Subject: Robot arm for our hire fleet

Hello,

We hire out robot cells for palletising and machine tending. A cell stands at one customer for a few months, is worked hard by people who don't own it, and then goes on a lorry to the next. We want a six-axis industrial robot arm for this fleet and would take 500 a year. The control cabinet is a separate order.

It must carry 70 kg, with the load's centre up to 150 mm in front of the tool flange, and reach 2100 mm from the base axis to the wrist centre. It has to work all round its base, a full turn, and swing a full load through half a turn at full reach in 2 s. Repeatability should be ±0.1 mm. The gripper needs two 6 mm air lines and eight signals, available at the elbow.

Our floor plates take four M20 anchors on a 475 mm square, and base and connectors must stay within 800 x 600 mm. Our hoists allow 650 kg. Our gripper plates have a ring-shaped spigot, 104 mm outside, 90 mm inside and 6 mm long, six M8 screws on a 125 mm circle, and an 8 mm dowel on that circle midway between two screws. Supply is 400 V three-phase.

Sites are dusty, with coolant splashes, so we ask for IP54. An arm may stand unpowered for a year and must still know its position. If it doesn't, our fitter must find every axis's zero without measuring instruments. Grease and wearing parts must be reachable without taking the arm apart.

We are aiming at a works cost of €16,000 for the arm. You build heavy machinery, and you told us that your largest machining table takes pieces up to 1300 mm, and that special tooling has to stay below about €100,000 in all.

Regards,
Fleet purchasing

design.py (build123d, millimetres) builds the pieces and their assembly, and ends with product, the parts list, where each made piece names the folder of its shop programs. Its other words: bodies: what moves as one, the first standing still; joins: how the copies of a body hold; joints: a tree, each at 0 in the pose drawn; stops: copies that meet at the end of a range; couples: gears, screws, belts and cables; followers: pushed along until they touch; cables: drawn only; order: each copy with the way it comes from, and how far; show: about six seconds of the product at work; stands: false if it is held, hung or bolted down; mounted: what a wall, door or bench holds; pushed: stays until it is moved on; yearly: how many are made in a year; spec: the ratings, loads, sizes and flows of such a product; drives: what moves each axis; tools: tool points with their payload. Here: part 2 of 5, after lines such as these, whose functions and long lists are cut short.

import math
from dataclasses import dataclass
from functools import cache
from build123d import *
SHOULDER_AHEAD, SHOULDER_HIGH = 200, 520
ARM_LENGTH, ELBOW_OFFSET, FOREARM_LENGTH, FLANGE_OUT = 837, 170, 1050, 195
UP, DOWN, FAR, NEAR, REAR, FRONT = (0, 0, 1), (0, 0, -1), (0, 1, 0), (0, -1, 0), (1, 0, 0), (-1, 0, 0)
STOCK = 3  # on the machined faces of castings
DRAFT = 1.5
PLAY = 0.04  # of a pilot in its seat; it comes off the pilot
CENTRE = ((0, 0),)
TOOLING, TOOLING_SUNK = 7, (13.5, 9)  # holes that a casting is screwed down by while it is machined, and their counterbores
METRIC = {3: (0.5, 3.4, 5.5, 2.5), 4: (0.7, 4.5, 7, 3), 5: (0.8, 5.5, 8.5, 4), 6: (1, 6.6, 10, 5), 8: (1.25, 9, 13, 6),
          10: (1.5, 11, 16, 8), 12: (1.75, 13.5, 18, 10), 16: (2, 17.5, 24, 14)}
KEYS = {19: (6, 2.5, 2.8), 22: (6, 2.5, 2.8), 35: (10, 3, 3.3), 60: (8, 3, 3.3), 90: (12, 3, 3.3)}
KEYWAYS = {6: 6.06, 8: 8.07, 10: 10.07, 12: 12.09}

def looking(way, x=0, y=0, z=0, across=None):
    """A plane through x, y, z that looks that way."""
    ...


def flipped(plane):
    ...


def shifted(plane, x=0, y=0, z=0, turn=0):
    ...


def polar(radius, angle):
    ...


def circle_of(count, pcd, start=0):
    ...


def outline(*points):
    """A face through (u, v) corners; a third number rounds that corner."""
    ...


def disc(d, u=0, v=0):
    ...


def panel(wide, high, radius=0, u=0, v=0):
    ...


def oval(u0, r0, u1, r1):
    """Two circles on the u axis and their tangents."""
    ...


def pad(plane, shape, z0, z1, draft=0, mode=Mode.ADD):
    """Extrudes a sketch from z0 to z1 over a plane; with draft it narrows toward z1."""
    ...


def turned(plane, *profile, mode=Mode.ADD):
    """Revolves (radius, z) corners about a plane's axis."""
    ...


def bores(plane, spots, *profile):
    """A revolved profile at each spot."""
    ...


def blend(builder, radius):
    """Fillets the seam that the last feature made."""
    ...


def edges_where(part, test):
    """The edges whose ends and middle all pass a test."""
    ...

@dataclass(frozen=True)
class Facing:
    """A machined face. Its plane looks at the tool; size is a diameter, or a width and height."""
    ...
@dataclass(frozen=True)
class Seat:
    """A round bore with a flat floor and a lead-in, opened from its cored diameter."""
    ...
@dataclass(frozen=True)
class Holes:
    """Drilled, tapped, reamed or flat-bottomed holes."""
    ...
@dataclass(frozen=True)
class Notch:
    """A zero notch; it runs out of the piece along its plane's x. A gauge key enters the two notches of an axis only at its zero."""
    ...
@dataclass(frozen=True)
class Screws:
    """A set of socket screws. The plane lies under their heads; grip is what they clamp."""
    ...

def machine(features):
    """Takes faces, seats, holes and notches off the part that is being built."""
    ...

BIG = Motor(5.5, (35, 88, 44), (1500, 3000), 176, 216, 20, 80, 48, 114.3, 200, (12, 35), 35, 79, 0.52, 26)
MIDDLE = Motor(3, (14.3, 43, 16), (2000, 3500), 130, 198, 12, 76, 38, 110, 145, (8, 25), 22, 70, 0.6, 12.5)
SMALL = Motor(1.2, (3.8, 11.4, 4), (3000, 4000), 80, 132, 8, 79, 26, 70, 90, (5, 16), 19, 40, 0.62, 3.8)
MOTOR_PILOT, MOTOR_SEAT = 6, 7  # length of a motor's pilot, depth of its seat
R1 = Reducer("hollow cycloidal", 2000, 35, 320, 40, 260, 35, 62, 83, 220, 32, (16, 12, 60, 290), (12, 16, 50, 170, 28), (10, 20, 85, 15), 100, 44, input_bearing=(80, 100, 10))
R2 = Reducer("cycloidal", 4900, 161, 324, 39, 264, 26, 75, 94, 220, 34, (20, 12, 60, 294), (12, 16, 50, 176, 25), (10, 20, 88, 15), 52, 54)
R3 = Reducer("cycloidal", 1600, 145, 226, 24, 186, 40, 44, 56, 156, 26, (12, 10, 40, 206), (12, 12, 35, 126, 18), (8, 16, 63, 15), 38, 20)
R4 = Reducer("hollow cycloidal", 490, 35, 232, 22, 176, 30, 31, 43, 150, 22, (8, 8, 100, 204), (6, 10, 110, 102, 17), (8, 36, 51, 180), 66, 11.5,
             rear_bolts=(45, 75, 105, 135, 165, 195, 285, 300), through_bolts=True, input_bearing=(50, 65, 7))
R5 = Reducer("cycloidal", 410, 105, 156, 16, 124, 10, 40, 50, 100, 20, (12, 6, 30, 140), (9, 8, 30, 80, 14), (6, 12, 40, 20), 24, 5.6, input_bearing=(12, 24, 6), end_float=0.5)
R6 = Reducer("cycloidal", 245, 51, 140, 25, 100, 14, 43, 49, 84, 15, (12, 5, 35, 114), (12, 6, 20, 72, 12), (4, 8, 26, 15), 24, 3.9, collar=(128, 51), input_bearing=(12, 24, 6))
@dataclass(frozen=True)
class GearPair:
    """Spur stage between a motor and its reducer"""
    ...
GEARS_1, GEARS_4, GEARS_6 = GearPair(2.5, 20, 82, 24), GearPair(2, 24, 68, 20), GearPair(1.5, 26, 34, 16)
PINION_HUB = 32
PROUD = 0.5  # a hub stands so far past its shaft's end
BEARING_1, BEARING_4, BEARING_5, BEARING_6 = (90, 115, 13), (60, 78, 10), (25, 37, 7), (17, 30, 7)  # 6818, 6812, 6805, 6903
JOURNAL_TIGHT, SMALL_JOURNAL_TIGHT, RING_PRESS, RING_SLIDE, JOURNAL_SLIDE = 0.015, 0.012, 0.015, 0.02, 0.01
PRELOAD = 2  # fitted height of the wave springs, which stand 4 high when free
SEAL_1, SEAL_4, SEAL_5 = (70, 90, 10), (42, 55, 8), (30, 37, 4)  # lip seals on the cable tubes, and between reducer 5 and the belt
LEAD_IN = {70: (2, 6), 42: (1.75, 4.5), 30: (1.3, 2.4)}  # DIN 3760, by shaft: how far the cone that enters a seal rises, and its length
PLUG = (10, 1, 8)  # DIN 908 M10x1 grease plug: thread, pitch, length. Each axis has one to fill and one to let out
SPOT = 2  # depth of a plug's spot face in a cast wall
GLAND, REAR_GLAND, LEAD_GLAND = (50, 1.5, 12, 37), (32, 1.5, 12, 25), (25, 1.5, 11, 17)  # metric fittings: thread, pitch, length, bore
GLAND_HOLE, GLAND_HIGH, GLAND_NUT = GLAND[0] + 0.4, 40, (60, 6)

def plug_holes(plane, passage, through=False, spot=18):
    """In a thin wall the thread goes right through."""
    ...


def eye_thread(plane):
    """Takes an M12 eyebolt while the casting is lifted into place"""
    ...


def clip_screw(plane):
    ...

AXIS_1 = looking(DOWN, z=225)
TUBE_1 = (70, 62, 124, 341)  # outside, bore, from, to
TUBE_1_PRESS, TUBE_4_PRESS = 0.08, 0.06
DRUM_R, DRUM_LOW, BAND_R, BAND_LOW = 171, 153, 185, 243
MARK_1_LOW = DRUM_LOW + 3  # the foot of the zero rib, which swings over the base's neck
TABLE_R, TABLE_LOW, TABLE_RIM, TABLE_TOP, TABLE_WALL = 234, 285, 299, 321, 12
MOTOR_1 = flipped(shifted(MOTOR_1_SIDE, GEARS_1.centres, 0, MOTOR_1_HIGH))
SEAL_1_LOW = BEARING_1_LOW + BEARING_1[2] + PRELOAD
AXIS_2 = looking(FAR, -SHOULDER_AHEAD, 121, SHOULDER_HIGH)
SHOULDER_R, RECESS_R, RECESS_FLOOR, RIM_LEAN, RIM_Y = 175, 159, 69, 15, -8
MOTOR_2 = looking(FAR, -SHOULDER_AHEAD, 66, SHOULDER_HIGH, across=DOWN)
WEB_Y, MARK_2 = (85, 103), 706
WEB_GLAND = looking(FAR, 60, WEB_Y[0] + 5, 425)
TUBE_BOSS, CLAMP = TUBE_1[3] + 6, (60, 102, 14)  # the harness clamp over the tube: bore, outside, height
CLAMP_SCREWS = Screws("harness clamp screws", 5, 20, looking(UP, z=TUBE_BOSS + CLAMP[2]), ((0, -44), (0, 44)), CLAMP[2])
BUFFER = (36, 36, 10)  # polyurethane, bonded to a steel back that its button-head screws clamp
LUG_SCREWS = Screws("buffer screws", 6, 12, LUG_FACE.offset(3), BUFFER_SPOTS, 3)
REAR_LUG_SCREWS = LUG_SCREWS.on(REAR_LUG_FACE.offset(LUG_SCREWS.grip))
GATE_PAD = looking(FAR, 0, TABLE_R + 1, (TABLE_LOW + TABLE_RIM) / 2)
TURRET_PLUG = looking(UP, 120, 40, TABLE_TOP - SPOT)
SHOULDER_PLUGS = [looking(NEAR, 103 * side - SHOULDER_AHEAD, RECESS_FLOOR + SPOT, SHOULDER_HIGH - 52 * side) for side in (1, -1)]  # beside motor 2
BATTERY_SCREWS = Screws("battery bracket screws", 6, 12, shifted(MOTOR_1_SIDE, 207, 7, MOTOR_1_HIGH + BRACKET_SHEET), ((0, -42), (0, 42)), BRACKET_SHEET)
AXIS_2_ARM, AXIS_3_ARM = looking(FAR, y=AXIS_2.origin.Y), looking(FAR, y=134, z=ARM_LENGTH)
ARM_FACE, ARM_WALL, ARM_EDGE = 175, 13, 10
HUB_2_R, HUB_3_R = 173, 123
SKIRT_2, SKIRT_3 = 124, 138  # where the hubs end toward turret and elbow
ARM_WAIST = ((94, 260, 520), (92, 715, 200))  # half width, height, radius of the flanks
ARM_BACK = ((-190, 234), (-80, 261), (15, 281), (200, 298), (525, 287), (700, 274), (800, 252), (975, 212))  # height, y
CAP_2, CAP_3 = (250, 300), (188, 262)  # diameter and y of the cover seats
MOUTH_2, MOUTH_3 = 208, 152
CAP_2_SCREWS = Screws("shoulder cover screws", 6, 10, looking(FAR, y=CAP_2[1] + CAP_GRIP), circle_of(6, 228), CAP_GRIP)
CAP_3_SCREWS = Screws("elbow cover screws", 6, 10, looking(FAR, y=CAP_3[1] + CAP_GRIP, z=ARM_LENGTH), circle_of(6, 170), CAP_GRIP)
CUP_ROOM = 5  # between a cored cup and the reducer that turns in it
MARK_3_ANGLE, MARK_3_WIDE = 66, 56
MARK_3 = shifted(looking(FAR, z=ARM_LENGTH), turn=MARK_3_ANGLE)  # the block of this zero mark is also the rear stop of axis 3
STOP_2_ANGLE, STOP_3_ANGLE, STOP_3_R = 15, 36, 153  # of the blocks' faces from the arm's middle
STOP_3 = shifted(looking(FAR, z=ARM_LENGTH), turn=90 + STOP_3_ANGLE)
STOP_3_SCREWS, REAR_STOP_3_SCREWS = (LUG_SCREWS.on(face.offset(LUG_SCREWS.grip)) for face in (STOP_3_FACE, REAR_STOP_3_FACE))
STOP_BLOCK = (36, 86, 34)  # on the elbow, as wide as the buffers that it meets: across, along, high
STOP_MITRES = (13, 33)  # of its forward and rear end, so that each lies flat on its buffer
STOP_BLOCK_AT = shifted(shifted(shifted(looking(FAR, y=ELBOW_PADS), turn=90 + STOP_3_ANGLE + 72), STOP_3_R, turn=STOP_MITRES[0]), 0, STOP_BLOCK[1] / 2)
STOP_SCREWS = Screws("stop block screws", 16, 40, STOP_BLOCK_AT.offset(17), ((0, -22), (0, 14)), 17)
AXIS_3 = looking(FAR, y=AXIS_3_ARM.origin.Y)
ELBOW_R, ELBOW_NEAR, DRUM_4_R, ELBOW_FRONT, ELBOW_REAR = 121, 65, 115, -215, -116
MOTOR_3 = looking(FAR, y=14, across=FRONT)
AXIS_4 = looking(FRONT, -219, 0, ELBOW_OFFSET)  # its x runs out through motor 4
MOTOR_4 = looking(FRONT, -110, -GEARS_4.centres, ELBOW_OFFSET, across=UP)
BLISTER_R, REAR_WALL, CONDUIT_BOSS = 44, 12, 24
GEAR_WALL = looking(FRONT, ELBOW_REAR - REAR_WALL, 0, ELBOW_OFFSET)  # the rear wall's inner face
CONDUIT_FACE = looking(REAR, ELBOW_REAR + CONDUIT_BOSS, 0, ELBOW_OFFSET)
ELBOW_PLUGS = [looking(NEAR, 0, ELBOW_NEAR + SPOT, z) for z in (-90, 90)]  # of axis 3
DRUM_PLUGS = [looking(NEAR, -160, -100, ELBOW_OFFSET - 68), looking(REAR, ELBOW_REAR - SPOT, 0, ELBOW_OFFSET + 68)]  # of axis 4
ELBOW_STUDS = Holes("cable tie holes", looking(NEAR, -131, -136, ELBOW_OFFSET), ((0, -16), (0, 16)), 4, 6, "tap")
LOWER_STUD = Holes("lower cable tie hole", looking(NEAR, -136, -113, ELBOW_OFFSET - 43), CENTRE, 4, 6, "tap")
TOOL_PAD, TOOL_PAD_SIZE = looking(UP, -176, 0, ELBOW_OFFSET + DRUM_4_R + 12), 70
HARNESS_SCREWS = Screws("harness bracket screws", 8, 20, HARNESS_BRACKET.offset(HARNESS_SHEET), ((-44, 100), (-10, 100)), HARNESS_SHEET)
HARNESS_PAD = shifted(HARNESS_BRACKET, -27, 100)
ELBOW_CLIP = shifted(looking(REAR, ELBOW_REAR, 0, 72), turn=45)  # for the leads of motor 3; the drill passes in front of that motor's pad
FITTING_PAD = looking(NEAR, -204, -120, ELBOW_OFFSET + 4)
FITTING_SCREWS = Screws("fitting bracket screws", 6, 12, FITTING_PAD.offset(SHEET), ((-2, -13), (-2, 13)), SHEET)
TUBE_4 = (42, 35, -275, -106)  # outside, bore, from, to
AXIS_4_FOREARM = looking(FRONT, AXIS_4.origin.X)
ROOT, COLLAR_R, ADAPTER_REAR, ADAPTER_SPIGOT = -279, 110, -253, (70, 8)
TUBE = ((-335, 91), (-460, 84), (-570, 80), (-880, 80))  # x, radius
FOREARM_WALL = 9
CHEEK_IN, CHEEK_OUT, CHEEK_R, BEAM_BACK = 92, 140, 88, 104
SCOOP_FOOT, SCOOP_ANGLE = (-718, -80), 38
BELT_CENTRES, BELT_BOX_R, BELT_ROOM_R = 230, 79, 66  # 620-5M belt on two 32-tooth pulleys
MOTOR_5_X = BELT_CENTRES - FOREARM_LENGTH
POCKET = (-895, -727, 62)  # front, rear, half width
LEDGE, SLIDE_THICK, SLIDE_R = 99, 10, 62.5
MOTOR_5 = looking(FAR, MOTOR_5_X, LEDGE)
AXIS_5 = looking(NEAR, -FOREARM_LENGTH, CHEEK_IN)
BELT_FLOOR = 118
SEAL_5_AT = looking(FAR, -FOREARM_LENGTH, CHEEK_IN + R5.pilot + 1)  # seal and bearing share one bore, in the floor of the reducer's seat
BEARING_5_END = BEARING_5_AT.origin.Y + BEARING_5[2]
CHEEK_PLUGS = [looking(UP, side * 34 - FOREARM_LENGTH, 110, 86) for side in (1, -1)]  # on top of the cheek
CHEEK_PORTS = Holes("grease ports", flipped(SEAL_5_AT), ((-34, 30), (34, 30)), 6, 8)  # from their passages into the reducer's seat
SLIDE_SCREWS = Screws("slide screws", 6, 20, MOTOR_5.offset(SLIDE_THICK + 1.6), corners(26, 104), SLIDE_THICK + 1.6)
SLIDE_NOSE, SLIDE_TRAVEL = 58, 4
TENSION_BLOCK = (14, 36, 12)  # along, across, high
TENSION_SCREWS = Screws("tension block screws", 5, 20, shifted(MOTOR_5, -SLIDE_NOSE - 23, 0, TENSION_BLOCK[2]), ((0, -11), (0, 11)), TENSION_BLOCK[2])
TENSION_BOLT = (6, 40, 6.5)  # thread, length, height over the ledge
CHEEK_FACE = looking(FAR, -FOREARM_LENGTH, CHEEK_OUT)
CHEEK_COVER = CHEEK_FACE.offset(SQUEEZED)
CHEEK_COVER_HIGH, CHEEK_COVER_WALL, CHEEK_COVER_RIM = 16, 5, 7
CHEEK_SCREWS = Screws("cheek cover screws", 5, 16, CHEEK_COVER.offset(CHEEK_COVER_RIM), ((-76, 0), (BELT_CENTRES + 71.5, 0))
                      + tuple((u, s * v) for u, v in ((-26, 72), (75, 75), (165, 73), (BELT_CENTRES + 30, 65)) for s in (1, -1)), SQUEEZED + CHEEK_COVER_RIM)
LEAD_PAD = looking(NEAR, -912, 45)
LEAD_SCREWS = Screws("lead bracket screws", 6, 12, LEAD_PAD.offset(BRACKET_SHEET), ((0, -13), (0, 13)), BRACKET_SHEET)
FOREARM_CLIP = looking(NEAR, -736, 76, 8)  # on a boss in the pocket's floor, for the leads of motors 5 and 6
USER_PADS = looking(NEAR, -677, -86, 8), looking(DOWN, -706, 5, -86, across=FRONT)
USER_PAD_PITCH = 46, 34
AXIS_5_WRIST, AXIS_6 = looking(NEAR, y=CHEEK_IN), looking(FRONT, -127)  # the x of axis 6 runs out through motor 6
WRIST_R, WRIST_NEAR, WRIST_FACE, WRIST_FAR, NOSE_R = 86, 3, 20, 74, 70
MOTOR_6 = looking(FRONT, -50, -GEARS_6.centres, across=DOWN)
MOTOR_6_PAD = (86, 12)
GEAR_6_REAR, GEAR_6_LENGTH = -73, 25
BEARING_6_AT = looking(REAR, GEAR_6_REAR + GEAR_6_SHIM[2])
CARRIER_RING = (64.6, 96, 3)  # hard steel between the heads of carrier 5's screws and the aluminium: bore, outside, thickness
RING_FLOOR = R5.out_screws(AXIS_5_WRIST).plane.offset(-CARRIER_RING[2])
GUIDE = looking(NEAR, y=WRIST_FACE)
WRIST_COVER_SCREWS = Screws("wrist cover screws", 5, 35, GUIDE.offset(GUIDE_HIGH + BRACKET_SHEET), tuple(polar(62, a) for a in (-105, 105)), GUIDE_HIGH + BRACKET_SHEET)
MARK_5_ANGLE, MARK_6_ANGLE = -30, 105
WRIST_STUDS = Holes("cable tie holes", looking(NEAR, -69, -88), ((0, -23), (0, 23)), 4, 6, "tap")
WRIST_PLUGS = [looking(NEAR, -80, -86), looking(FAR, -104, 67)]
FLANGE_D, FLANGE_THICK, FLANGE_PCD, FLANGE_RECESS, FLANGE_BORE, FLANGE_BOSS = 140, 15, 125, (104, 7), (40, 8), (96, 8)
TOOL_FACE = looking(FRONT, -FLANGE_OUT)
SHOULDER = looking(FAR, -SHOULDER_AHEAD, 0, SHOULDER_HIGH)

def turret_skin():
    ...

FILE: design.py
@cache
def turret_room():
    """Reducer and gear room of axis 1, which runs on into the foot of the shoulder"""
    with BuildPart() as room:
        seat, ceiling = AXIS_1.origin.Z - STOCK, TABLE_TOP - TABLE_WALL
        pilot = R1.pilot_d / 2 - STOCK
        turned(Plane.XY, (0, DRUM_LOW - 1), (R1.flange_d / 2 - 2, DRUM_LOW - 1), (R1.flange_d / 2 - 2, seat), (pilot, seat), (pilot, 262), (168, 266, 6),
               (174, ceiling - 6, 10), (140, ceiling), (34, ceiling), (34, TUBE_BOSS + 1), (0, TUBE_BOSS + 1))
        pad(flipped(MOTOR_1), disc(84), -62, STOCK + 1)
        with BuildPart():
            pad(Plane.XZ, outline((-196, TABLE_RIM + 1, 8), (-76, TABLE_RIM + 1), (-74, 420), (-226, 360)), -102, 36)
            pad(SHOULDER, disc(2 * SHOULDER_R), -40, 110, mode=Mode.SUBTRACT)
    return room.part


@cache
def shoulder_room():
    """The recess of motor 2, and behind its floor the seat of reducer 2."""
    with BuildPart() as room:
        hole, pilot = BIG.pilot / 2 - STOCK, R2.pilot_d / 2 - STOCK
        boss, floor, back = MOTOR_2.origin.Y - STOCK, AXIS_2.origin.Y - R2.pilot - 1 + STOCK, AXIS_2.origin.Y + STOCK + 1
        turned(SHOULDER, (0, -75), (RECESS_R + 2, -75), (RECESS_R - 2, RECESS_FLOOR, 6), (0, RECESS_FLOOR))
        pad(SHOULDER, panel(BIG.frame + 6, BIG.frame + 6, 22), boss, RECESS_FLOOR, mode=Mode.SUBTRACT)
        turned(SHOULDER, (0, boss - 1), (hole, boss - 1), (hole, floor), (pilot, floor), (pilot, back), (0, back))
    return room.part


TURRET_CUTS = [
    Seat("skirt", looking(DOWN, z=DRUM_LOW), R1.flange_d + 2, AXIS_1.origin.Z - DRUM_LOW, R1.pilot_d - 2 * STOCK, fit=False),
    R1.seat(AXIS_1, R1.pilot_d - 2 * STOCK, past=4),  # it runs out into the gear room
    R1.case_screws(AXIS_1).tapped(),
    R1.case_dowel_hole(AXIS_1),
    Notch("zero of axis 1", looking(DOWN, -DRUM_R, 0, MARK_1_LOW, FRONT), 18),
    Seat("bearing seat", looking(DOWN, z=TABLE_TOP - TABLE_WALL), BEARING_1[1] + RING_SLIDE, SEAL_1_LOW - TABLE_TOP + TABLE_WALL, 68),
    Seat("seal seat", looking(DOWN, z=SEAL_1_LOW), SEAL_1[1], SEAL_1[2], 68),
    Seat("tube clearance", looking(DOWN, z=SEAL_1_LOW + SEAL_1[2]), TUBE_1[0] + 4, TUBE_BOSS - SEAL_1_LOW - SEAL_1[2] + 1, 68, 0),
    CLAMP_SCREWS.tapped(),
    Facing("pad of motor 1", shifted(flipped(MOTOR_1), 13), (168, 140)),
    Seat("seat of motor 1", flipped(MOTOR_1), MIDDLE.pilot, MOTOR_SEAT, 84),
    MIDDLE.screws(MOTOR_1).tapped(),
    BATTERY_SCREWS.tapped(),
    *plug_holes(TURRET_PLUG, TABLE_WALL - 1, through=True),
    Facing("face of reducer 2", AXIS_2, 2 * SHOULDER_R, hollow=R2.pilot_d - 2 * STOCK),
    R2.seat(AXIS_2, BIG.pilot - 2 * STOCK),
    R2.case_screws(AXIS_2).tapped(),
    R2.case_dowel_hole(AXIS_2),
    Notch("zero of axis 2", looking(FAR, -SHOULDER_AHEAD, 117, MARK_2 - 10, UP), 15),
    eye_thread(looking(UP, -SHOULDER_AHEAD, 97, MARK_2)),
    Facing("pad of motor 2", flipped(MOTOR_2), 252, hollow=BIG.pilot - 2 * STOCK),
    Seat("seat of motor 2", AXIS_2.offset(-R2.pilot - 1), BIG.pilot, AXIS_2.origin.Y - R2.pilot - MOTOR_2.origin.Y + STOCK, BIG.pilot - 2 * STOCK),
    Seat("mouth of motor 2", flipped(MOTOR_2), BIG.pilot, 2, BIG.pilot),
    BIG.screws(MOTOR_2).tapped(),
    *[cut for plug in SHOULDER_PLUGS for cut in plug_holes(plug, 25)],
    Seat("gland recess", WEB_GLAND.offset(WEB_Y[1] - WEB_GLAND.origin.Y), 68, WEB_Y[1] - WEB_GLAND.origin.Y, 0, 0),
    Seat("gland hole", WEB_GLAND, GLAND_HOLE, 6, 0, 0),
    Facing("gate pad", GATE_PAD, (90, 30)),
    LUG_SCREWS.tapped(),
    REAR_LUG_SCREWS.tapped(),
    Holes("table tooling", looking(UP, z=TABLE_RIM + 2), tuple(polar(222, a) for a in (-20, 10, 40, 70, 105)), TOOLING, TABLE_RIM - TABLE_LOW + 6, through=True),
]


@cache
def turret_casting():
    with BuildPart() as casting:
        add(turret_skin())
        add([turret_room(), shoulder_room()], mode=Mode.SUBTRACT)
    return casting.part


def make_turret():
    with BuildPart() as turret:
        add(turret_casting())
        machine(TURRET_CUTS)
    return turret.part


# ================================================================ Lower arm
def arm_plan(less=0):
    """The arm seen along its axes: two hubs, and flanks that flow from one to the other."""
    (w0, z0, r0), (w1, z1, r1) = ((w - less, z, r) for w, z, r in ARM_WAIST)
    sides = []
    for hub, z, w, waist in ((HUB_2_R - less, 0, w0, z0), (HUB_3_R - less, ARM_LENGTH, w1, z1)):
        angle = math.atan2(waist - z, w) - math.copysign(math.acos(hub / math.hypot(w, waist - z)), waist - z)
        sides.append((hub * math.cos(angle), z + hub * math.sin(angle)))
    (a, b), (c, d) = sides
    flank = [Edge.make_line(*ends) for ends in (((a, b), (w0, z0)), ((w0, z0), (w1, z1)), ((w1, z1), (c, d)))]
    plan = Face(Wire([*flank, Edge.make_three_point_arc((c, d), (0, ARM_LENGTH + HUB_3_R - less), (-c, d)), *[e.mirror(Plane.YZ) for e in flank],
                      Edge.make_three_point_arc((-a, b), (0, less - HUB_2_R), (a, b))]))
    for z, radius in ((z0, r0), (z1, r1)):
        plan = plan.fillet_2d(radius, [v for v in plan.vertices() if abs(v.Y - z) < 0.1])
    return plan


def arm_beam(less=0):
    """The box beam, with a flat inner face and a crowned back; less: how far inside its skin."""
    with BuildPart() as beam:
        pad(Plane.XZ, arm_plan(less), -ARM_FACE - less, -320, 0 if less else 1)
        with BuildSketch(Plane.YZ.offset(-200)):
            with BuildLine():
                back = Spline([(y - less, z) for z, y in ARM_BACK])
                Polyline(back @ 1, (340, ARM_BACK[-1][0]), (340, ARM_BACK[0][0]), back @ 0)
            make_face()
        extrude(amount=400, dir=REAR, mode=Mode.SUBTRACT)
        fillet(edges_where(beam, lambda p: p.Y > ARM_FACE + less + 1), ARM_EDGE - less / 2)
        fillet(edges_where(beam, lambda p: abs(p.Y - ARM_FACE - less) < 0.01), ARM_EDGE - 2 - less / 3)
    return beam.part


@cache
def arm_skin():
    hub_2, hub_3 = looking(FAR), looking(FAR, z=ARM_LENGTH)
    with BuildPart() as swell:
        turned(hub_2, (0, 152), (HUB_2_R + 6, 152), (262, ARM_FACE + 1), (262, ARM_FACE + 12), (0, ARM_FACE + 12))
        pad(Plane.XZ, arm_plan(3), -200, -140, DRAFT, Mode.INTERSECT)
    with BuildPart() as skin:
        add(arm_beam())
        add(swell.part)
        turned(hub_2, (0, SKIRT_2 - STOCK), (HUB_2_R - 3, SKIRT_2 - STOCK), (HUB_2_R - 2, 166), (HUB_2_R - 1, 168), (HUB_2_R - 0.5, ARM_FACE + 12), (0, ARM_FACE + 12))
        turned(hub_3, (0, SKIRT_3 - STOCK), (HUB_3_R - 1.5, SKIRT_3 - STOCK), (HUB_3_R - 0.5, ARM_FACE + 12), (0, ARM_FACE + 12))
        blend(skin, 8)
        for hub, (d, y) in ((hub_2, CAP_2), (hub_3, CAP_3)):
            pad(hub, disc(d), 200, y + STOCK, DRAFT)
            blend(skin, 8)
        # Stop blocks, and the zero marks of axes 2 and 3
        pad(shifted(hub_2, turn=-90 - STOP_2_ANGLE), outline((192, 0, 3), (236, 0, 3), (232, 34, 3), (192, 38, 3)), ARM_FACE + 2, WEB_Y[1] + 3, DRAFT)
        blend(skin, 5)
        pad(STOP_3, outline((118, -BUFFER[2]), (176, -BUFFER[2], 3), (170, -52, 3), (112, -44)), ARM_FACE + 9, 136)
        pad(MARK_3, panel(58, MARK_3_WIDE, 3, 146), ARM_FACE + 9, 136, 4)
        pad(MARK_3, panel(BUFFER[0] + 1, 10, 0, STOP_3_R, 5 - MARK_3_WIDE / 2), ARM_FACE + 8, 136)  # the buffer's seat
        pad(shifted(hub_2, turn=-90), panel(22, 22, 3, HUB_2_R + 3), ARM_FACE, SKIRT_2 + 1, DRAFT)
    return skin.part


@cache
def arm_room():
    """The beam's hollow, open at both covers"""
    hub_2, hub_3 = looking(FAR), looking(FAR, z=ARM_LENGTH)
    with BuildPart() as room:
        add(arm_beam(ARM_WALL))
        for hub, plane, r, hub_r, mouth, cap in ((hub_2, AXIS_2_ARM, R2, HUB_2_R, MOUTH_2, CAP_2), (hub_3, AXIS_3_ARM, R3, HUB_3_R, MOUTH_3, CAP_3)):
            web = r.out_screws(plane).plane.origin.Y + STOCK
            pad(hub, disc(2 * hub_r + 4), 150, web, mode=Mode.SUBTRACT)
            pad(hub, disc(mouth), web, cap[1] + STOCK + 1)
    return room.part


@cache
def arm_cups():
    with BuildPart() as cups:
        for plane, r, skirt in ((AXIS_2_ARM, R2, SKIRT_2), (AXIS_3_ARM, R3, SKIRT_3)):
            low, wide = skirt - STOCK - 1 - plane.origin.Y, r.flange_d / 2 - 1
            heads, floor = r.flange + r.case_bolts[1] + 4 - STOCK, r.out - 6 - STOCK
            turned(plane, (0, low), (wide, low), (wide, heads), (r.pilot_d / 2 + CUP_ROOM + 1, heads), (r.pilot_d / 2 + CUP_ROOM, floor), (0, floor))
    return cups.part


def hub_cuts(plane, r, skirt, hub_r, mouth, cap, cap_screws):
    inward, heads = flipped(plane.offset(skirt - plane.origin.Y)), plane.origin.Y + r.flange + r.case_bolts[1] + 4
    top = cap_screws.plane.offset(-cap_screws.grip)
    return [Facing("skirt rim", inward, 2 * hub_r + 4, hollow=r.flange_d - 2),
            Seat("skirt", inward, r.flange_d + 4, heads - skirt, r.pilot_d + 2 * CUP_ROOM, fit=False),
            Facing("cup floor", flipped(plane.offset(r.out - 6)), r.pilot_d + 2 * CUP_ROOM - 2),
            r.out_seat(plane, 6),
            r.dowel_hole(plane),
            Facing("cover seat", top, cap[0] + 4, hollow=mouth, stock=2 * STOCK),
            Facing("screw seat", r.out_screws(plane).plane, mouth - 1),
            r.out_screws(plane).clear(),
            cap_screws.tapped()]


ARM_CUTS = [
    *hub_cuts(AXIS_2_ARM, R2, SKIRT_2, HUB_2_R, MOUTH_2, CAP_2, CAP_2_SCREWS),
    *hub_cuts(AXIS_3_ARM, R3, SKIRT_3, HUB_3_R, MOUTH_3, CAP_3, CAP_3_SCREWS),
    STOP_3_SCREWS.tapped(),
    REAR_STOP_3_SCREWS.tapped(),
    Notch("zero of axis 2", looking(NEAR, 0, SKIRT_2 + 1, HUB_2_R + 3, UP), 16),
    Notch("zero of axis 3", flipped(shifted(shifted(AXIS_3_ARM, turn=MARK_3_ANGLE), HUB_3_R + 1, 0, 2)), 54),
    eye_thread(looking(UP, 0, 197, ARM_LENGTH + HUB_3_R - 0.5)),
]


@cache
def arm_casting():
    with BuildPart() as casting:
        add(arm_skin())
        add([arm_room(), arm_cups()], mode=Mode.SUBTRACT)
    return casting.part


def make_lower_arm():
    with BuildPart() as arm:
        add(arm_casting())
        machine(ARM_CUTS)
    return arm.part


# ================================================================ Elbow
DRUM_4 = looking(REAR, z=ELBOW_OFFSET)
RIB, SEAT_3_END = 20, MOTOR_3.origin.Y + 10


def stop_block_plan():
    across, along, _ = STOP_BLOCK
    forward, rear = (across / 2 * math.tan(math.radians(mitre)) for mitre in STOP_MITRES)
    return outline((-across / 2, forward - along / 2), (across / 2, -forward - along / 2), (across / 2, along / 2 + rear), (-across / 2, along / 2 - rear))

@cache
def elbow_skin():
    far, low, joint = AXIS_3.origin.Y, ELBOW_OFFSET - DRUM_4_R - 1, ELBOW_REAR - 9
    toe, heel = polar(ELBOW_R - 0.5, 222), polar(ELBOW_R - 0.5, 20)
    with BuildPart() as rib:
        pad(Plane.XZ, outline((ELBOW_FRONT, low + 40), (ELBOW_FRONT, low), (-132, -2, 90), toe, (toe[0] + RIB, toe[1] + 8), (-132 + RIB, 6, 100), (ELBOW_FRONT + RIB, low + 7),
                              (ELBOW_FRONT + RIB, low + 40)), -far, 60)
        pad(Plane.XY, outline((ELBOW_FRONT - 5, -46), (-150, 26, 160), (-104, ELBOW_NEAR + 1, 40), (-60, ELBOW_NEAR + 1), (-60, -80), (ELBOW_FRONT - 5, -80)), -130, 130, mode=Mode.SUBTRACT)
    with BuildPart() as skin:
        turned(looking(FAR), (0, ELBOW_NEAR), (ELBOW_R, ELBOW_NEAR, 8), (ELBOW_R, far + STOCK), (0, far + STOCK))
        turned(DRUM_4, (0, AXIS_4.origin.X - STOCK), (DRUM_4_R - 2, AXIS_4.origin.X - STOCK), (DRUM_4_R - 2, ELBOW_FRONT), (DRUM_4_R, ELBOW_FRONT), (DRUM_4_R, ELBOW_REAR, 7),
               (48, ELBOW_REAR, 3), (47, ELBOW_REAR + 6, 3), (34, ELBOW_REAR + 8, 3), (33, CONDUIT_FACE.origin.X + STOCK), (0, CONDUIT_FACE.origin.X + STOCK))
        # Side wall between the drums, with its front rib, saddle and rear web
        pad(Plane.XZ, outline((ELBOW_FRONT, low + 8), (-128, 4), (-70, 40), (-20, 112), (joint, 112), (joint, ELBOW_OFFSET + 40), (ELBOW_FRONT, ELBOW_OFFSET + 40)), -far, -ELBOW_NEAR - 6)
        add(rib.part)
        loft([looking(REAR, x) * outline((-42, 72), (30, z + 22, 70), (ELBOW_NEAR + 8, z), (ELBOW_NEAR + 8, 120), (-42, 120)) for x, z in ((-186, 40), (joint, 4))], ruled=True)
        pad(Plane.XZ, outline(heel, (40, 196, 70), (-140, 246), (-140, 60), (0, 0)), -far, 14 - far)
        blend(skin, 8)
        # Pad of motor 3, blister over the pinion, plug boss, bracket pad, tool pad and zero mark
        pad(looking(FAR), disc(MIDDLE.frame + 6), ELBOW_NEAR + 1, MOTOR_3.origin.Y - STOCK, 4)
        for u, v in circle_of(4, MIDDLE.pcd, 45):
            pad(looking(FAR), disc(32, u, v), ELBOW_NEAR + 1, MOTOR_3.origin.Y - STOCK, DRAFT)
            blend(skin, 8)
        turned(shifted(DRUM_4, -GEARS_4.centres), (0, -182), (18, -182), (BLISTER_R - 2, -156, 30), (BLISTER_R, joint), (0, joint))
        pad(flipped(MOTOR_4), panel(2 * BLISTER_R + 1, 2 * BLISTER_R + 1, 8), -18, STOCK)
        for spot in ELBOW_STUDS.spots:
            pad(ELBOW_STUDS.plane, disc(13, *spot), -12, 0, DRAFT)
        pad(LOWER_STUD.plane, disc(13), -20, 0, DRAFT)
        pad(DRUM_PLUGS[0], disc(26), -40, SPOT, DRAFT)
        blend(skin, 5)
        pad(FITTING_PAD, panel(26, 54, 5, 3), -18, STOCK)
        blend(skin, 3)
        pad(TOOL_PAD, panel(TOOL_PAD_SIZE, TOOL_PAD_SIZE, 8), -27, 0, DRAFT)
        blend(skin, 5)
        pad(shifted(looking(FAR), turn=MARK_3_ANGLE), panel(20, 16, 2, ELBOW_R + 2), far - 22, far)
        # Pads of the stop block and the harness bracket
        pad(STOP_BLOCK_AT, stop_block_plan(), -4, STOCK)
        pad(HARNESS_PAD, panel(62, 30, 6), -4, STOCK)
    return skin.part


@cache
def elbow_room():
    """Grease rooms of axes 3 and 4"""
    with BuildPart() as room:
        seat, pilot, floor = MIDDLE.pilot / 2 - STOCK, R3.pilot_d / 2 - STOCK, AXIS_3.origin.Y - R3.pilot - 1 + STOCK
        turned(looking(FAR), (0, MOTOR_3.origin.Y - STOCK - 1), (seat, MOTOR_3.origin.Y - STOCK - 1), (seat, SEAT_3_END), (seat + 6, SEAT_3_END), (seat + 6, 80, 8),
               (pilot - 8, 80, 6), (pilot - 8, floor), (pilot, floor), (pilot, AXIS_3.origin.Y + STOCK + 1), (0, AXIS_3.origin.Y + STOCK + 1))
        pilot, wall, seal = R4.pilot_d / 2 - STOCK, GEAR_WALL.origin.X - STOCK, SEAL_4[1] / 2 - STOCK
        turned(DRUM_4, (0, AXIS_4.origin.X - STOCK - 1), (pilot, AXIS_4.origin.X - STOCK - 1), (pilot, wall, 6), (seal, wall), (seal, wall + 20), (0, wall + 20))
        turned(flipped(MOTOR_4), (0, -55), (16, -55), (31, -43), (31, STOCK + 1), (0, STOCK + 1))
    return room.part


CASE_4_SCREWS = R4.case_screws(AXIS_4)
ELBOW_CUTS = [
    Facing("face of reducer 3", AXIS_3, 2 * ELBOW_R + 4, hollow=R3.pilot_d - 2 * STOCK),
    R3.seat(AXIS_3, R3.pilot_d - 2 * STOCK - 16),
    R3.case_screws(AXIS_3).tapped(),
    R3.case_dowel_hole(AXIS_3),
    Notch("zero of axis 3", shifted(shifted(AXIS_3, turn=MARK_3_ANGLE), ELBOW_R + 2), 15),
    Facing("stop pad", STOP_BLOCK_AT, (STOP_BLOCK[0] + 8, STOP_BLOCK[1] + 32)),
    STOP_SCREWS.tapped(),
    Facing("harness pad", HARNESS_PAD, (70, 38)),
    HARNESS_SCREWS.tapped(),
    Facing("pad of motor 3", flipped(MOTOR_3), (140, 140)),
    Seat("seat of motor 3", looking(FAR, y=SEAT_3_END), MIDDLE.pilot, SEAT_3_END - MOTOR_3.origin.Y + STOCK + 1, MIDDLE.pilot - 2 * STOCK, 0, fit=True),
    Seat("mouth of motor 3", flipped(MOTOR_3), MIDDLE.pilot, 2, MIDDLE.pilot),
    MIDDLE.screws(MOTOR_3).tapped(),
    *[cut for plug in ELBOW_PLUGS for cut in plug_holes(plug, 30)],
    *plug_holes(DRUM_PLUGS[0], 58),
    *plug_holes(DRUM_PLUGS[1], REAR_WALL - 1, through=True),
    Facing("bracket pad", FITTING_PAD, (40, 64)),
    FITTING_SCREWS.tapped(),
    ELBOW_STUDS,
    LOWER_STUD,
    eye_thread(TOOL_PAD),
    clip_screw(ELBOW_CLIP).tapped(),
    Facing("face of reducer 4", AXIS_4, 2 * DRUM_4_R + 4, hollow=R4.pilot_d - 2 * STOCK),
    R4.seat(AXIS_4, R4.pilot_d - 2 * STOCK),
    CASE_4_SCREWS.clear_from_behind(),
    R4.case_dowel_hole(AXIS_4),
    Notch("zero of axis 4", looking(FRONT, TOOL_PAD.origin.X - TOOL_PAD_SIZE / 2, 0, TOOL_PAD.origin.Z - 10, UP), 15),
    Seat("gear wall", GEAR_WALL.offset(STOCK), GEARS_4.module * GEARS_4.gear + 14, STOCK, SEAL_4[1] - 2 * STOCK, 0),
    Seat("bearing seat", GEAR_WALL, BEARING_4[1] + RING_SLIDE, BEARING_4[2] + PRELOAD, SEAL_4[1] - 2 * STOCK),
    Seat("seal seat", GEAR_WALL.offset(-BEARING_4[2] - PRELOAD), SEAL_4[1], SEAL_4[2]),
    Seat("tube clearance", GEAR_WALL.offset(-BEARING_4[2] - PRELOAD - SEAL_4[2]), TUBE_4[0] + 3, 3, 0, 0),
    CASE_4_SCREWS.sunk(ELBOW_REAR - CASE_4_SCREWS.plane.origin.X + 1),
    Facing("pad of motor 4", flipped(MOTOR_4), (2 * BLISTER_R + 4, 2 * BLISTER_R + 4)),
    Seat("seat of motor 4", flipped(MOTOR_4), SMALL.pilot, MOTOR_SEAT, 62),
    SMALL.screws(MOTOR_4).tapped(),
    Facing("conduit boss", CONDUIT_FACE, 72),
    Holes("conduit thread", CONDUIT_FACE, CENTRE, REAR_GLAND[0], 13, "tap", True, REAR_GLAND[1]),
    Holes("tooling", AXIS_3, ((-50, -195), (20, -170), (55, -125), (-20, -145)), TOOLING, 15, through=True),
]


@cache
def elbow_casting():
    with BuildPart() as casting:
        add(elbow_skin())
        add(elbow_room(), mode=Mode.SUBTRACT)
    return casting.part


def make_elbow_housing():
    with BuildPart() as elbow:
        add(elbow_casting())
        machine(ELBOW_CUTS)
    return elbow.part


# ================================================================ Forearm
ALONG = looking(REAR)
CHEEK = looking(FAR)  # u is the forearm's x


def scoop_at(x):
    return SCOOP_FOOT[1] + (SCOOP_FOOT[0] - x) * math.tan(math.radians(SCOOP_ANGLE))


@cache
def forearm_skin():
    tip, inner = -FOREARM_LENGTH - CHEEK_R - 10, CHEEK_IN + 2
    with BuildPart() as beam:
        pad(CHEEK, oval(-FOREARM_LENGTH, CHEEK_R + 1, -560, 71), 20, BEAM_BACK, DRAFT)
        pad(Plane.XY, outline((-800, BEAM_BACK + 5), (-800, BEAM_BACK + 1), (-716, BEAM_BACK - 1, 60), (-540, 16), (-440, 16), (-440, BEAM_BACK + 5)), -100, 100, mode=Mode.SUBTRACT)
    with BuildPart() as skin:
        turned(ALONG, (0, ROOT + STOCK), (COLLAR_R, ROOT + STOCK), (COLLAR_R, -312, 7), (TUBE[0][1] + 1, -320, 12), *[(r, x, 1500) for x, r in TUBE[1:3]], TUBE[3][::-1], (0, TUBE[3][0]))
        add(beam.part)
        pad(CHEEK, oval(-FOREARM_LENGTH, CHEEK_R - 1.5, MOTOR_5_X, BELT_BOX_R - 0.5), BEAM_BACK - 10, CHEEK_OUT + STOCK, DRAFT)
        # The scoop that leaves one cheek
        knee = SCOOP_FOOT[0] - (inner - SCOOP_FOOT[1]) / math.tan(math.radians(SCOOP_ANGLE))
        pad(Plane.XY, outline((-690, scoop_at(-690)), (knee, inner, 70), (tip, inner), (tip, -120), (-690, -120)), -100, 100, mode=Mode.SUBTRACT)
        blend(skin, 5)
        pad(AXIS_5, disc(2 * R5.flange_d / 2 + 12), -6, STOCK, DRAFT)
        # Bracket pad, zero mark of axis 5, plug bosses, user pads and the lug at the root
        pad(LEAD_PAD, panel(30, 54, 12), -42, STOCK, 3)
        blend(skin, 8)
        pad(AXIS_5, panel(22, 24, 3, 88, -52), -8, 19, 3)
        blend(skin, 3)
        for plug in CHEEK_PLUGS:
            pad(plug, disc(22), -14, 0, 3)
        for plane, pitch in zip(USER_PADS, USER_PAD_PITCH):
            pad(plane, panel(21, pitch + 22, 10), -22, 0, 3)
            blend(skin, 3)
        loft([Plane.XY.offset(z) * panel(long, wide, 5, x) for z, long, wide, x in ((80, 60, 30, -336), (114, 36, 27, -334))], ruled=True)
        blend(skin, 5)
    return skin.part


@cache
def forearm_room():
    """The tube's hollow, the oval pocket of motor 5 and the belt room."""
    front, rear, half = POCKET
    with BuildPart() as room:
        turned(ALONG, (0, ROOT + STOCK + 1), (30, ROOT + STOCK + 1), (30, -320, 6), (TUBE[0][1] - FOREARM_WALL, -336, 16),
               *[(r - FOREARM_WALL, x) for x, r in TUBE[1:3]], (TUBE[3][1] - FOREARM_WALL, -680, 40), (48, -715, 30), (48, -790), (0, -790))
        pad(Plane.XY, outline((-590, 20), (-590, 30), (-716, BEAM_BACK - 12, 30), (-770, BEAM_BACK - 12), (-770, 20)), -56, 56)
        pad(CHEEK, oval(front + half, half, rear - half, half), -90, LEDGE - 14)
        pad(FOREARM_CLIP, panel(20, 50, 6, 0, 12), -20, 0, 3, Mode.SUBTRACT)
        # The motor's window, with a notch for its sockets, lies wholly under the slide
        pad(MOTOR_5, panel(SMALL.frame + 8, SMALL.frame + 6, 10), -16, STOCK + 1)
        pad(MOTOR_5, panel(29, 26, 3, SMALL.frame / 2), -16, STOCK + 1)
        pad(CHEEK, oval(MOTOR_5_X - 50, BELT_ROOM_R - STOCK, MOTOR_5_X, BELT_ROOM_R - STOCK), LEDGE + STOCK, BELT_FLOOR + 1)
        pad(CHEEK, oval(-FOREARM_LENGTH, BELT_ROOM_R, MOTOR_5_X, BELT_ROOM_R), BELT_FLOOR, CHEEK_OUT + STOCK + 1)
    return room.part


FOREARM_CUTS = [
    Facing("root face", looking(REAR, ROOT), 2 * COLLAR_R + 4, hollow=60),
    Seat("spigot seat", looking(REAR, ROOT), ADAPTER_SPIGOT[0], ADAPTER_SPIGOT[1] + 1, 60),
    R4.out_screws(AXIS_4_FOREARM).tapped(),
    R4.dowel_hole(AXIS_4_FOREARM, R4.out_bolts[4]),
    Facing("face of reducer 5", AXIS_5, R5.flange_d + 16),
    R5.seat(AXIS_5, 0),
    R5.case_screws(AXIS_5).tapped(),
    R5.case_dowel_hole(AXIS_5),
    Notch("zero of axis 5", shifted(shifted(AXIS_5, turn=MARK_5_ANGLE), 92, 0, 19), 28),
    Seat("seal and bearing seat", flipped(SEAL_5_AT), BEARING_5[1] - RING_PRESS, BEARING_5_END - SEAL_5_AT.origin.Y, 0, 0.5),
    Seat("shaft way", looking(NEAR, -FOREARM_LENGTH, BEARING_5_END), BEARING_5[1] - 3, BELT_FLOOR - BEARING_5_END + 2, 0, 0),
    Facing("bracket pad", LEAD_PAD, (36, 60)),
    LEAD_SCREWS.tapped(),
    *[Holes("user pad", plane, ((0, -pitch / 2), (0, pitch / 2)), 6, 8, "tap") for plane, pitch in zip(USER_PADS, USER_PAD_PITCH)],
    Facing("cover face", shifted(CHEEK_FACE, BELT_CENTRES / 2 - 4), (BELT_CENTRES + 2 * CHEEK_R, 2 * CHEEK_R + 4)),
    CHEEK_SCREWS.tapped(),
    Seat("slide ledge", MOTOR_5.offset(STOCK), 2 * BELT_ROOM_R - 2, STOCK, 0, 0, ((0, 0), (-50, 0)), BELT_FLOOR - LEDGE),
    SLIDE_SCREWS.tapped(through=14),
    TENSION_SCREWS.tapped(),
    clip_screw(FOREARM_CLIP).tapped(),
    *[plug_holes(plug, PLUG[2] + 5)[1] for plug in CHEEK_PLUGS],
    *[Holes("grease passage", plug, CENTRE, 5, plug.origin.Z - CHEEK_PORTS.spots[0][1] + 3.5) for plug in CHEEK_PLUGS],
    CHEEK_PORTS,
]


@cache
def forearm_casting():
    with BuildPart() as casting:
        add(forearm_skin())
        add(forearm_room(), mode=Mode.SUBTRACT)
    return casting.part


def make_forearm():
    with BuildPart() as forearm:
        add(forearm_casting())
        machine(FOREARM_CUTS)
    return forearm.part


def cheek_rim():
    return oval(0, CHEEK_R - 2, BELT_CENTRES, BELT_BOX_R - 0.5)


@cache
def cheek_cover_casting():
    with BuildPart() as cover:
        rim, ceiling = cheek_rim(), CHEEK_COVER_HIGH - CHEEK_COVER_WALL
        pad(CHEEK_COVER, rim, ceiling, CHEEK_COVER_HIGH, DRAFT)
        pad(CHEEK_COVER, rim, ceiling, -STOCK, DRAFT)
        pad(CHEEK_COVER, oval(0, BELT_ROOM_R - 1, BELT_CENTRES, BELT_ROOM_R - 3), -STOCK, ceiling, 10, Mode.SUBTRACT)
        fillet(cover.faces().sort_by(Axis.Y)[-1].edges() + edges_where(cover, lambda p: abs(p.Y - CHEEK_COVER.origin.Y - ceiling) < 0.01 and abs(p.Z) < BELT_ROOM_R), 3)
    return cover.part


CHEEK_COVER_CUTS = [
    Facing("joint face", shifted(flipped(CHEEK_COVER), BELT_CENTRES / 2 - 4), (BELT_CENTRES + 2 * CHEEK_R, 2 * CHEEK_R + 4)),
    CHEEK_SCREWS.sunk(CHEEK_COVER_HIGH - CHEEK_COVER_RIM),
    CHEEK_SCREWS.clear_from_behind(),
]


def make_cheek_cover():
    with BuildPart() as cover:
        add(cheek_cover_casting())
        machine(CHEEK_COVER_CUTS)
    return cover.part


# ================================================================ Wrist
@cache
def wrist_skin():
    side, thick = MOTOR_6_PAD
    seat = MOTOR_6.origin.X
    with BuildPart() as skin:
        turned(looking(FAR), (0, WRIST_NEAR - STOCK), (WRIST_R, WRIST_NEAR - STOCK), (WRIST_R, WRIST_FAR + STOCK), (0, WRIST_FAR + STOCK))
        turned(ALONG, (0, AXIS_6.origin.X - STOCK), (NOSE_R, AXIS_6.origin.X - STOCK), (NOSE_R - 1, -96, 30), (44, seat - 6, 8), (0, seat - 6))
        with BuildPart(mode=Mode.PRIVATE) as saddle:
            pad(ALONG, disc(2 * NOSE_R - 3), -110, -20)
            split(bisect_by=looking(FAR, y=WRIST_NEAR), keep=Keep.TOP)
        add(saddle.part)
        pad(GUIDE, panel(2 * WRIST_R, 2 * WRIST_R + 4, 0, seat + WRIST_R), STOCK, WRIST_FACE + STOCK + 1, mode=Mode.SUBTRACT)
        # The gear case swells out to the square pad of motor 6
        loft([looking(REAR, x) * panel(wide, wide, radius, y) for x, wide, radius, y in ((-116, 62, 30, -33), (-92, 76, 32, -42), (seat - thick, side - 6, 22, -GEARS_6.centres))])
        pad(flipped(MOTOR_6), panel(side, side, 7), -thick, STOCK)
        pad(WRIST_PLUGS[0], disc(20), -14, SPOT, DRAFT)
        blend(skin, 4)
        for spot in WRIST_STUDS.spots:
            pad(WRIST_STUDS.plane, disc(11, *spot), -14, 0, DRAFT)
    return skin.part


@cache
def wrist_room():
    """Cup of reducer 5, screw pocket, and the gear room of axis 6"""
    with BuildPart() as room:
        floor = CHEEK_IN - R5.out + 5 + STOCK
        turned(looking(FAR), (0, WRIST_FAR + STOCK + 1), (76, WRIST_FAR + STOCK + 1), (76, 70), (R5.pilot_d / 2 + CUP_ROOM + 1, 70), (R5.pilot_d / 2 + CUP_ROOM, floor), (0, floor))
        pad(looking(FAR), disc(90), WRIST_FACE - STOCK - 1, RING_FLOOR.origin.Y - STOCK)
        pilot, deep = R6.pilot_d / 2 - STOCK, AXIS_6.origin.X + R6.pilot + 1 - STOCK
        turned(ALONG, (0, AXIS_6.origin.X - STOCK - 1), (pilot, AXIS_6.origin.X - STOCK - 1), (pilot, deep), (33, deep), (32, GEAR_6_REAR - 1, 3), (0, GEAR_6_REAR - 1))
        turned(shifted(ALONG, -GEARS_6.centres), (0, -103), (17, -103), (26, -93), (26, MOTOR_6.origin.X + STOCK + 1), (0, MOTOR_6.origin.X + STOCK + 1))
    return room.part


WRIST_CUTS = [
    Facing("skirt rim", looking(FAR, y=WRIST_FAR), 2 * WRIST_R + 4, hollow=150),
    Seat("skirt", looking(FAR, y=WRIST_FAR), R5.flange_d, 7, R5.pilot_d + 2 * CUP_ROOM),
    Facing("cup floor", looking(FAR, y=CHEEK_IN - R5.out + 5), R5.pilot_d + 2 * CUP_ROOM - 2),
    R5.out_seat(AXIS_5_WRIST, 5),
    R5.dowel_hole(AXIS_5_WRIST, through=R5.out_bolts[4] - CARRIER_RING[2]),
    Notch("zero of axis 5", flipped(shifted(shifted(looking(NEAR, y=WRIST_FAR), turn=MARK_5_ANGLE), WRIST_R - 5)), 10),
    Facing("face of the guide", looking(NEAR, 20, WRIST_FACE, across=UP), (2 * WRIST_R + 24, 139)),
    Seat("screw pocket", GUIDE, CARRIER_RING[1] + 1, RING_FLOOR.origin.Y - WRIST_FACE, 0, 0),
    R5.out_screws(AXIS_5_WRIST).clear_from_behind(),
    WRIST_COVER_SCREWS.tapped(),
    *plug_holes(WRIST_PLUGS[0], 18, spot=26),  # the whole top of its boss is faced
    *plug_holes(WRIST_PLUGS[1], 40),
    WRIST_STUDS,
    Facing("face of reducer 6", AXIS_6, 2 * NOSE_R + 4, hollow=R6.pilot_d - 2 * STOCK),
    R6.seat(AXIS_6, 60),
    R6.case_screws(AXIS_6).tapped(),
    R6.case_dowel_hole(AXIS_6),
    Notch("zero of axis 6", shifted(shifted(AXIS_6, turn=MARK_6_ANGLE), NOSE_R - 6), 11),
    Seat("gear recess", looking(FRONT, GEAR_6_REAR - 1), GEARS_6.module * GEARS_6.gear + 7, STOCK, 0, 0),
    Seat("bearing seat", looking(FRONT, GEAR_6_REAR + 2), BEARING_6[1] + RING_SLIDE, BEARING_6_AT.origin.X + BEARING_6[2] + PRELOAD - GEAR_6_REAR - 2, 0, 0.5),
    Facing("pad of motor 6", flipped(MOTOR_6), (MOTOR_6_PAD[0] + 2, MOTOR_6_PAD[0] + 2)),
    Seat("seat of motor 6", flipped(MOTOR_6), SMALL.pilot, MOTOR_SEAT, 52),
    SMALL.screws(MOTOR_6).tapped(),
]


@cache
def wrist_casting():
    with BuildPart() as casting:
        add(wrist_skin())
        add(wrist_room(), mode=Mode.SUBTRACT)
    return casting.part


def make_wrist_housing():
    with BuildPart() as wrist:
        add(wrist_casting())
        machine(WRIST_CUTS)
    return wrist.part


# ================================================================ Turned and milled pieces
XY = Plane.XY
FLANGE_HOLES = [
    Holes("tool screws", TOOL_FACE, circle_of(6, FLANGE_PCD, 90), 8, FLANGE_THICK, "tap", True),
    Holes("tool dowel", TOOL_FACE, (polar(FLANGE_PCD / 2, 180),), 8, FLANGE_THICK, "ream", True),
    Holes("small screws", TOOL_FACE, tuple(polar(FLANGE_PCD / 2, a) for a in (60, 120, 240, 300)), 4, 8, "tap"),
    R6.out_screws(AXIS_6).clear(),
    R6.dowel_hole(AXIS_6),
    Notch("zero of axis 6", flipped(shifted(shifted(TOOL_FACE, turn=MARK_6_ANGLE), FLANGE_D / 2 - 6, 0, -FLANGE_THICK)), 11),
]
FLANGE_BACK, FLANGE_SEAT = FLANGE_THICK + FLANGE_BOSS[1], FLANGE_OUT + AXIS_6.origin.X - R6.out
# Radius and z from the tool face: the outside toward the back, and the hollows from each mouth inward
FLANGE_RIM = ((FLANGE_D / 2 - 1, 0), (FLANGE_D / 2, -1), (FLANGE_D / 2, 0.5 - FLANGE_THICK), (FLANGE_D / 2 - 0.5, -FLANGE_THICK), (FLANGE_BOSS[0] / 2, -FLANGE_THICK),
              (FLANGE_BOSS[0] / 2, 0.5 - FLANGE_BACK), (FLANGE_BOSS[0] / 2 - 0.5, -FLANGE_BACK))
FLANGE_FRONT = ((FLANGE_RECESS[0] / 2 + 1, 0), (FLANGE_RECESS[0] / 2, -1), (FLANGE_RECESS[0] / 2, -FLANGE_RECESS[1]), (FLANGE_BORE[0] / 2 + 1, -FLANGE_RECESS[1]),
                (FLANGE_BORE[0] / 2, -FLANGE_RECESS[1] - 1), (FLANGE_BORE[0] / 2, -FLANGE_RECESS[1] - FLANGE_BORE[1]))
FLANGE_REAR = ((R6.out_d / 2 + 0.5, -FLANGE_BACK), (R6.out_d / 2, 0.5 - FLANGE_BACK), (R6.out_d / 2, -FLANGE_SEAT))


def make_tool_flange():
    with BuildPart() as flange:
        turned(TOOL_FACE, *FLANGE_RIM, *FLANGE_REAR, (0, FLANGE_REAR[-1][1]), (0, FLANGE_FRONT[-1][1]), *FLANGE_FRONT[::-1])
        machine(FLANGE_HOLES)
    return flange.part


ADAPTER_SEAT, ADAPTER_TIP = AXIS_4.origin.X - R4.out, ROOT - ADAPTER_SPIGOT[1]
ADAPTER_PILOT = (ADAPTER_SPIGOT[0] - PLAY) / 2
ADAPTER_RIM = ((ADAPTER_PILOT - 0.5, ADAPTER_TIP), (ADAPTER_PILOT, ADAPTER_TIP + 0.5), (ADAPTER_PILOT, ROOT), (COLLAR_R - 1, ROOT), (COLLAR_R, ROOT + 1),
               (COLLAR_R, ADAPTER_REAR - 4), (COLLAR_R - 4, ADAPTER_REAR))
ADAPTER_BORE = ((R4.out_d / 2 + 1, ADAPTER_REAR), (R4.out_d / 2, ADAPTER_REAR - 1), (R4.out_d / 2, ADAPTER_SEAT), (TUBE_4[0] / 2 + 0.5, ADAPTER_SEAT),
                ((TUBE_4[0] - TUBE_4_PRESS) / 2, ADAPTER_SEAT - 0.5), ((TUBE_4[0] - TUBE_4_PRESS) / 2, TUBE_4[2]), (TUBE_4[1] / 2, TUBE_4[2]), (TUBE_4[1] / 2, ADAPTER_TIP))
BLANKING_SCREW = Screws("blanking screw", 5, 6, Plane(Rot(-7, 0, 0) * looking(DOWN, ROOT + 10, 0, -COLLAR_R).location), CENTRE, 0)
# The stop of axis 4 leaves it less than a whole turn, so that its zero notches meet in one place only. A screw's head on the adapter runs against a block
# on the reducer's flange, which is held in the front ends of two of the flange's threads
FOREARM_STOP, FOREARM_STOP_SUNK = (48, 22, 10), 15  # along, across, high; diameter of its counterbores
STOP_4_ANGLE = sum(R4.rear_bolts[-2:]) / 2
STOP_4_REACH = polar(R4.case_bolts[3] / 2, (R4.rear_bolts[-1] - R4.rear_bolts[-2]) / 2)  # from axis 4 to the block's middle, and from there to its screws
STOP_4 = shifted(shifted(AXIS_4, z=R4.flange, turn=STOP_4_ANGLE - 90), y=STOP_4_REACH[0])
STOP_4_SCREWS = Screws("forearm stop screws", 8, 12, STOP_4.offset(4), ((-STOP_4_REACH[1], 0), (STOP_4_REACH[1], 0)), 4)
STOP_4_HEAD = Screws("adapter stop screw", 10, 20, looking(REAR, ADAPTER_REAR), (polar(98, 360 - STOP_4_ANGLE),), 0)  # opposite the block
ADAPTER_HOLES = [
    Holes("carrier screws", looking(REAR, ADAPTER_SEAT), tuple((-u, v) for u, v in R4.posts), METRIC[R4.out_bolts[1]][1], ADAPTER_SEAT - ROOT, through=True),
    R4.dowel_hole(AXIS_4_FOREARM, through=ADAPTER_SEAT - ROOT),
    BLANKING_SCREW.tapped(),
    STOP_4_HEAD.tapped(through=ADAPTER_REAR - ROOT),
    Notch("zero of axis 4", looking(REAR, ADAPTER_REAR, 0, COLLAR_R - 12, UP), 17),
]


def make_forearm_adapter():
    with BuildPart() as adapter:
        turned(ALONG, *ADAPTER_RIM, *ADAPTER_BORE)
        machine(ADAPTER_HOLES)
    return adapter.part


def cable_tube(outside, bore, start, end):
    """Ground outside: it is pressed in at its lower end, and a lip seal runs on the other, which is hardened to DIN 3760"""
    length, a, b, (rise, cone) = end - start, outside / 2, bore / 2, LEAD_IN[outside]
    with BuildPart() as tube:
        turned(XY, (b + 0.5, 0), (a - 0.5, 0), (a, 1.5), (a, length - cone), (a - rise, length), (b + 0.5, length), (b, length - 0.5), (b, 0.5))
    return tube.part


def make_base_tube():
    return cable_tube(*TUBE_1)


def make_elbow_tube():
    return cable_tube(*TUBE_4)


def involute_teeth(module, teeth, backlash):
    """The outline of a spur gear, 20 degrees, with a tooth on +x."""
    pitch = module * teeth / 2
    base, tip, root = pitch * math.cos(math.radians(20)), pitch + module, pitch - 1.25 * module
    unwind = lambda r: math.degrees(math.tan(a := math.acos(min(base / r, 1))) - a)
    half = lambda r: math.degrees((math.pi * module - 2 * backlash) / 4 / pitch) + unwind(pitch) - unwind(r)
    low = max(base, root)
    radii = [low + (tip - low) * t for t in (0, 0.12, 0.35, 0.65, 1)]
    edges = []
    for k in range(teeth):
        at, after = 360 * k / teeth, 360 * (k + 1) / teeth
        for side in (-1, 1):
            edges.append(Edge.make_spline([Vector(polar(r, at + side * half(r))) for r in radii]))
            if root < low:
                edges.append(Edge.make_line(polar(root, at + side * half(low)), polar(low, at + side * half(low))))
        edges.append(Edge.make_three_point_arc(polar(tip, at - half(tip)), polar(tip, at), polar(tip, at + half(tip))))
        edges.append(Edge.make_three_point_arc(polar(root, at + half(low)), polar(root, (at + after) / 2), polar(root, after - half(low))))
    return Face(Wire(edges))


@dataclass(frozen=True)
class Wheel:
    """A keyed gear: teeth from z = 0 to width, then a hub up to length"""
    pair: GearPair
    teeth: int
    width: float
    length: float
    hub: float
    bore: int

    tip = property(lambda s: s.pair.module * (s.teeth + 2))


def pinion(pair, motor, hub=PINION_HUB):
    return Wheel(pair, pair.pinion, pair.width + 2, motor.shaft_length - motor.shoulder + PROUD, hub, motor.shaft)


PINION_1, PINION_4, PINION_6 = pinion(GEARS_1, MIDDLE, 38), pinion(GEARS_4, SMALL), pinion(GEARS_6, SMALL, 31)
GEAR_1 = Wheel(GEARS_1, GEARS_1.gear, GEARS_1.width, GEARS_1.width + 2, 97, BEARING_1[0])
GEAR_4 = Wheel(GEARS_4, GEARS_4.gear, GEARS_4.width, GEARS_4.width + 2, 65, BEARING_4[0])
GEAR_6 = Wheel(GEARS_6, GEARS_6.gear, GEARS_6.width, GEAR_6_LENGTH, PINION_HUB, SMALL.shaft)


def keyed_bore(bore, length):
    wide, _, deep = KEYS[bore]
    add(bores(XY, CENTRE, (0, 0), (bore / 2 + 0.5, 0), (bore / 2, 0.5), (bore / 2, length - 0.5), (bore / 2 + 0.5, length), (0, length)), mode=Mode.SUBTRACT)
    pad(XY, panel(bore / 2 + deep, KEYWAYS[wide], 0, (bore / 2 + deep) / 2), 0, length, mode=Mode.SUBTRACT)


def spur_gear(wheel):
    with BuildPart() as gear:
        pad(XY, involute_teeth(wheel.pair.module, wheel.teeth, wheel.pair.backlash), 0, wheel.width)
        pad(XY, disc(wheel.hub), wheel.width, wheel.length)
        keyed_bore(wheel.bore, wheel.length)
    return gear.part


def make_pinion_1():
    return spur_gear(PINION_1)


def make_pinion_4():
    return spur_gear(PINION_4)


def make_pinion_6():
    return spur_gear(PINION_6)


def make_centre_gear_1():
    return spur_gear(GEAR_1)


def make_centre_gear_4():
    return spur_gear(GEAR_4)


def make_input_gear_6():
    return spur_gear(GEAR_6)


SLIDE_TOP = looking(UP, z=SLIDE_THICK)
SLIDE_CUTS = [Seat("motor seat", SLIDE_TOP, SMALL.pilot, SLIDE_THICK + 0.5, SMALL.pilot - 2),
              Holes("motor screws", SLIDE_TOP, circle_of(4, SMALL.pcd, 45), SMALL.screw[0], SLIDE_THICK, "tap", True)]


def slide_blank():
    with BuildSketch() as blank:
        Circle(SLIDE_R)
        split(bisect_by=Plane.YZ.offset(-SLIDE_NOSE), keep=Keep.TOP)
    return blank.sketch.face()


def slide_slots():
    with BuildSketch() as slots, Locations(*SLIDE_SCREWS.spots):
        SlotCenterToCenter(SLIDE_TRAVEL, METRIC[SLIDE_SCREWS.size][1] + 0.8)
    return slots.sketch.faces()


def make_motor_slide():
    """Carries motor 5; its slots give the belt's tension"""
    with BuildPart() as slide:
        pad(XY, slide_blank(), 0, SLIDE_THICK)
        extrude(slide_slots(), amount=SLIDE_THICK, mode=Mode.SUBTRACT)
        machine(SLIDE_CUTS)
    return slide.part

BLOCK_CUTS = [TENSION_SCREWS.on(looking(UP, z=TENSION_BLOCK[2])).clear(),
              Holes("tension bolt", looking(FRONT, -TENSION_BLOCK[0] / 2, 0, TENSION_BOLT[2]), CENTRE, TENSION_BOLT[0], TENSION_BLOCK[0], "tap", True)]


def make_tension_block():
    with BuildPart() as block:
        Box(*TENSION_BLOCK, align=(Align.CENTER, Align.CENTER, Align.MIN))
        machine(BLOCK_CUTS)
    return block.part


STOP_BLOCK_SCREWS = STOP_SCREWS.on(looking(UP, z=STOP_SCREWS.grip))
STOP_BLOCK_CUTS = [STOP_BLOCK_SCREWS.sunk(STOP_BLOCK[2] - STOP_SCREWS.grip), STOP_BLOCK_SCREWS.clear()]


def make_stop_block():
    with BuildPart() as block:
        pad(XY, stop_block_plan(), 0, STOP_BLOCK[2])
        machine(STOP_BLOCK_CUTS)
    return block.part


FOREARM_STOP_CUTS = [Holes("forearm stop counterbores", looking(UP, z=FOREARM_STOP[2]), STOP_4_SCREWS.spots, FOREARM_STOP_SUNK, FOREARM_STOP[2] - STOP_4_SCREWS.grip, "flat"),
                     STOP_4_SCREWS.on(looking(UP, z=STOP_4_SCREWS.grip)).clear()]


def make_forearm_stop():
    with BuildPart() as block:
        pad(XY, panel(*FOREARM_STOP[:2]), 0, FOREARM_STOP[2])
        machine(FOREARM_STOP_CUTS)
    return block.part


GUIDE_WALL, GUIDE_DRAFT = 2.5, 0.6
GUIDE_THROAT, GROOVE_X = 20.4, -37  # the throat pinches the conduit's end; x of the groove where it leaves the guide
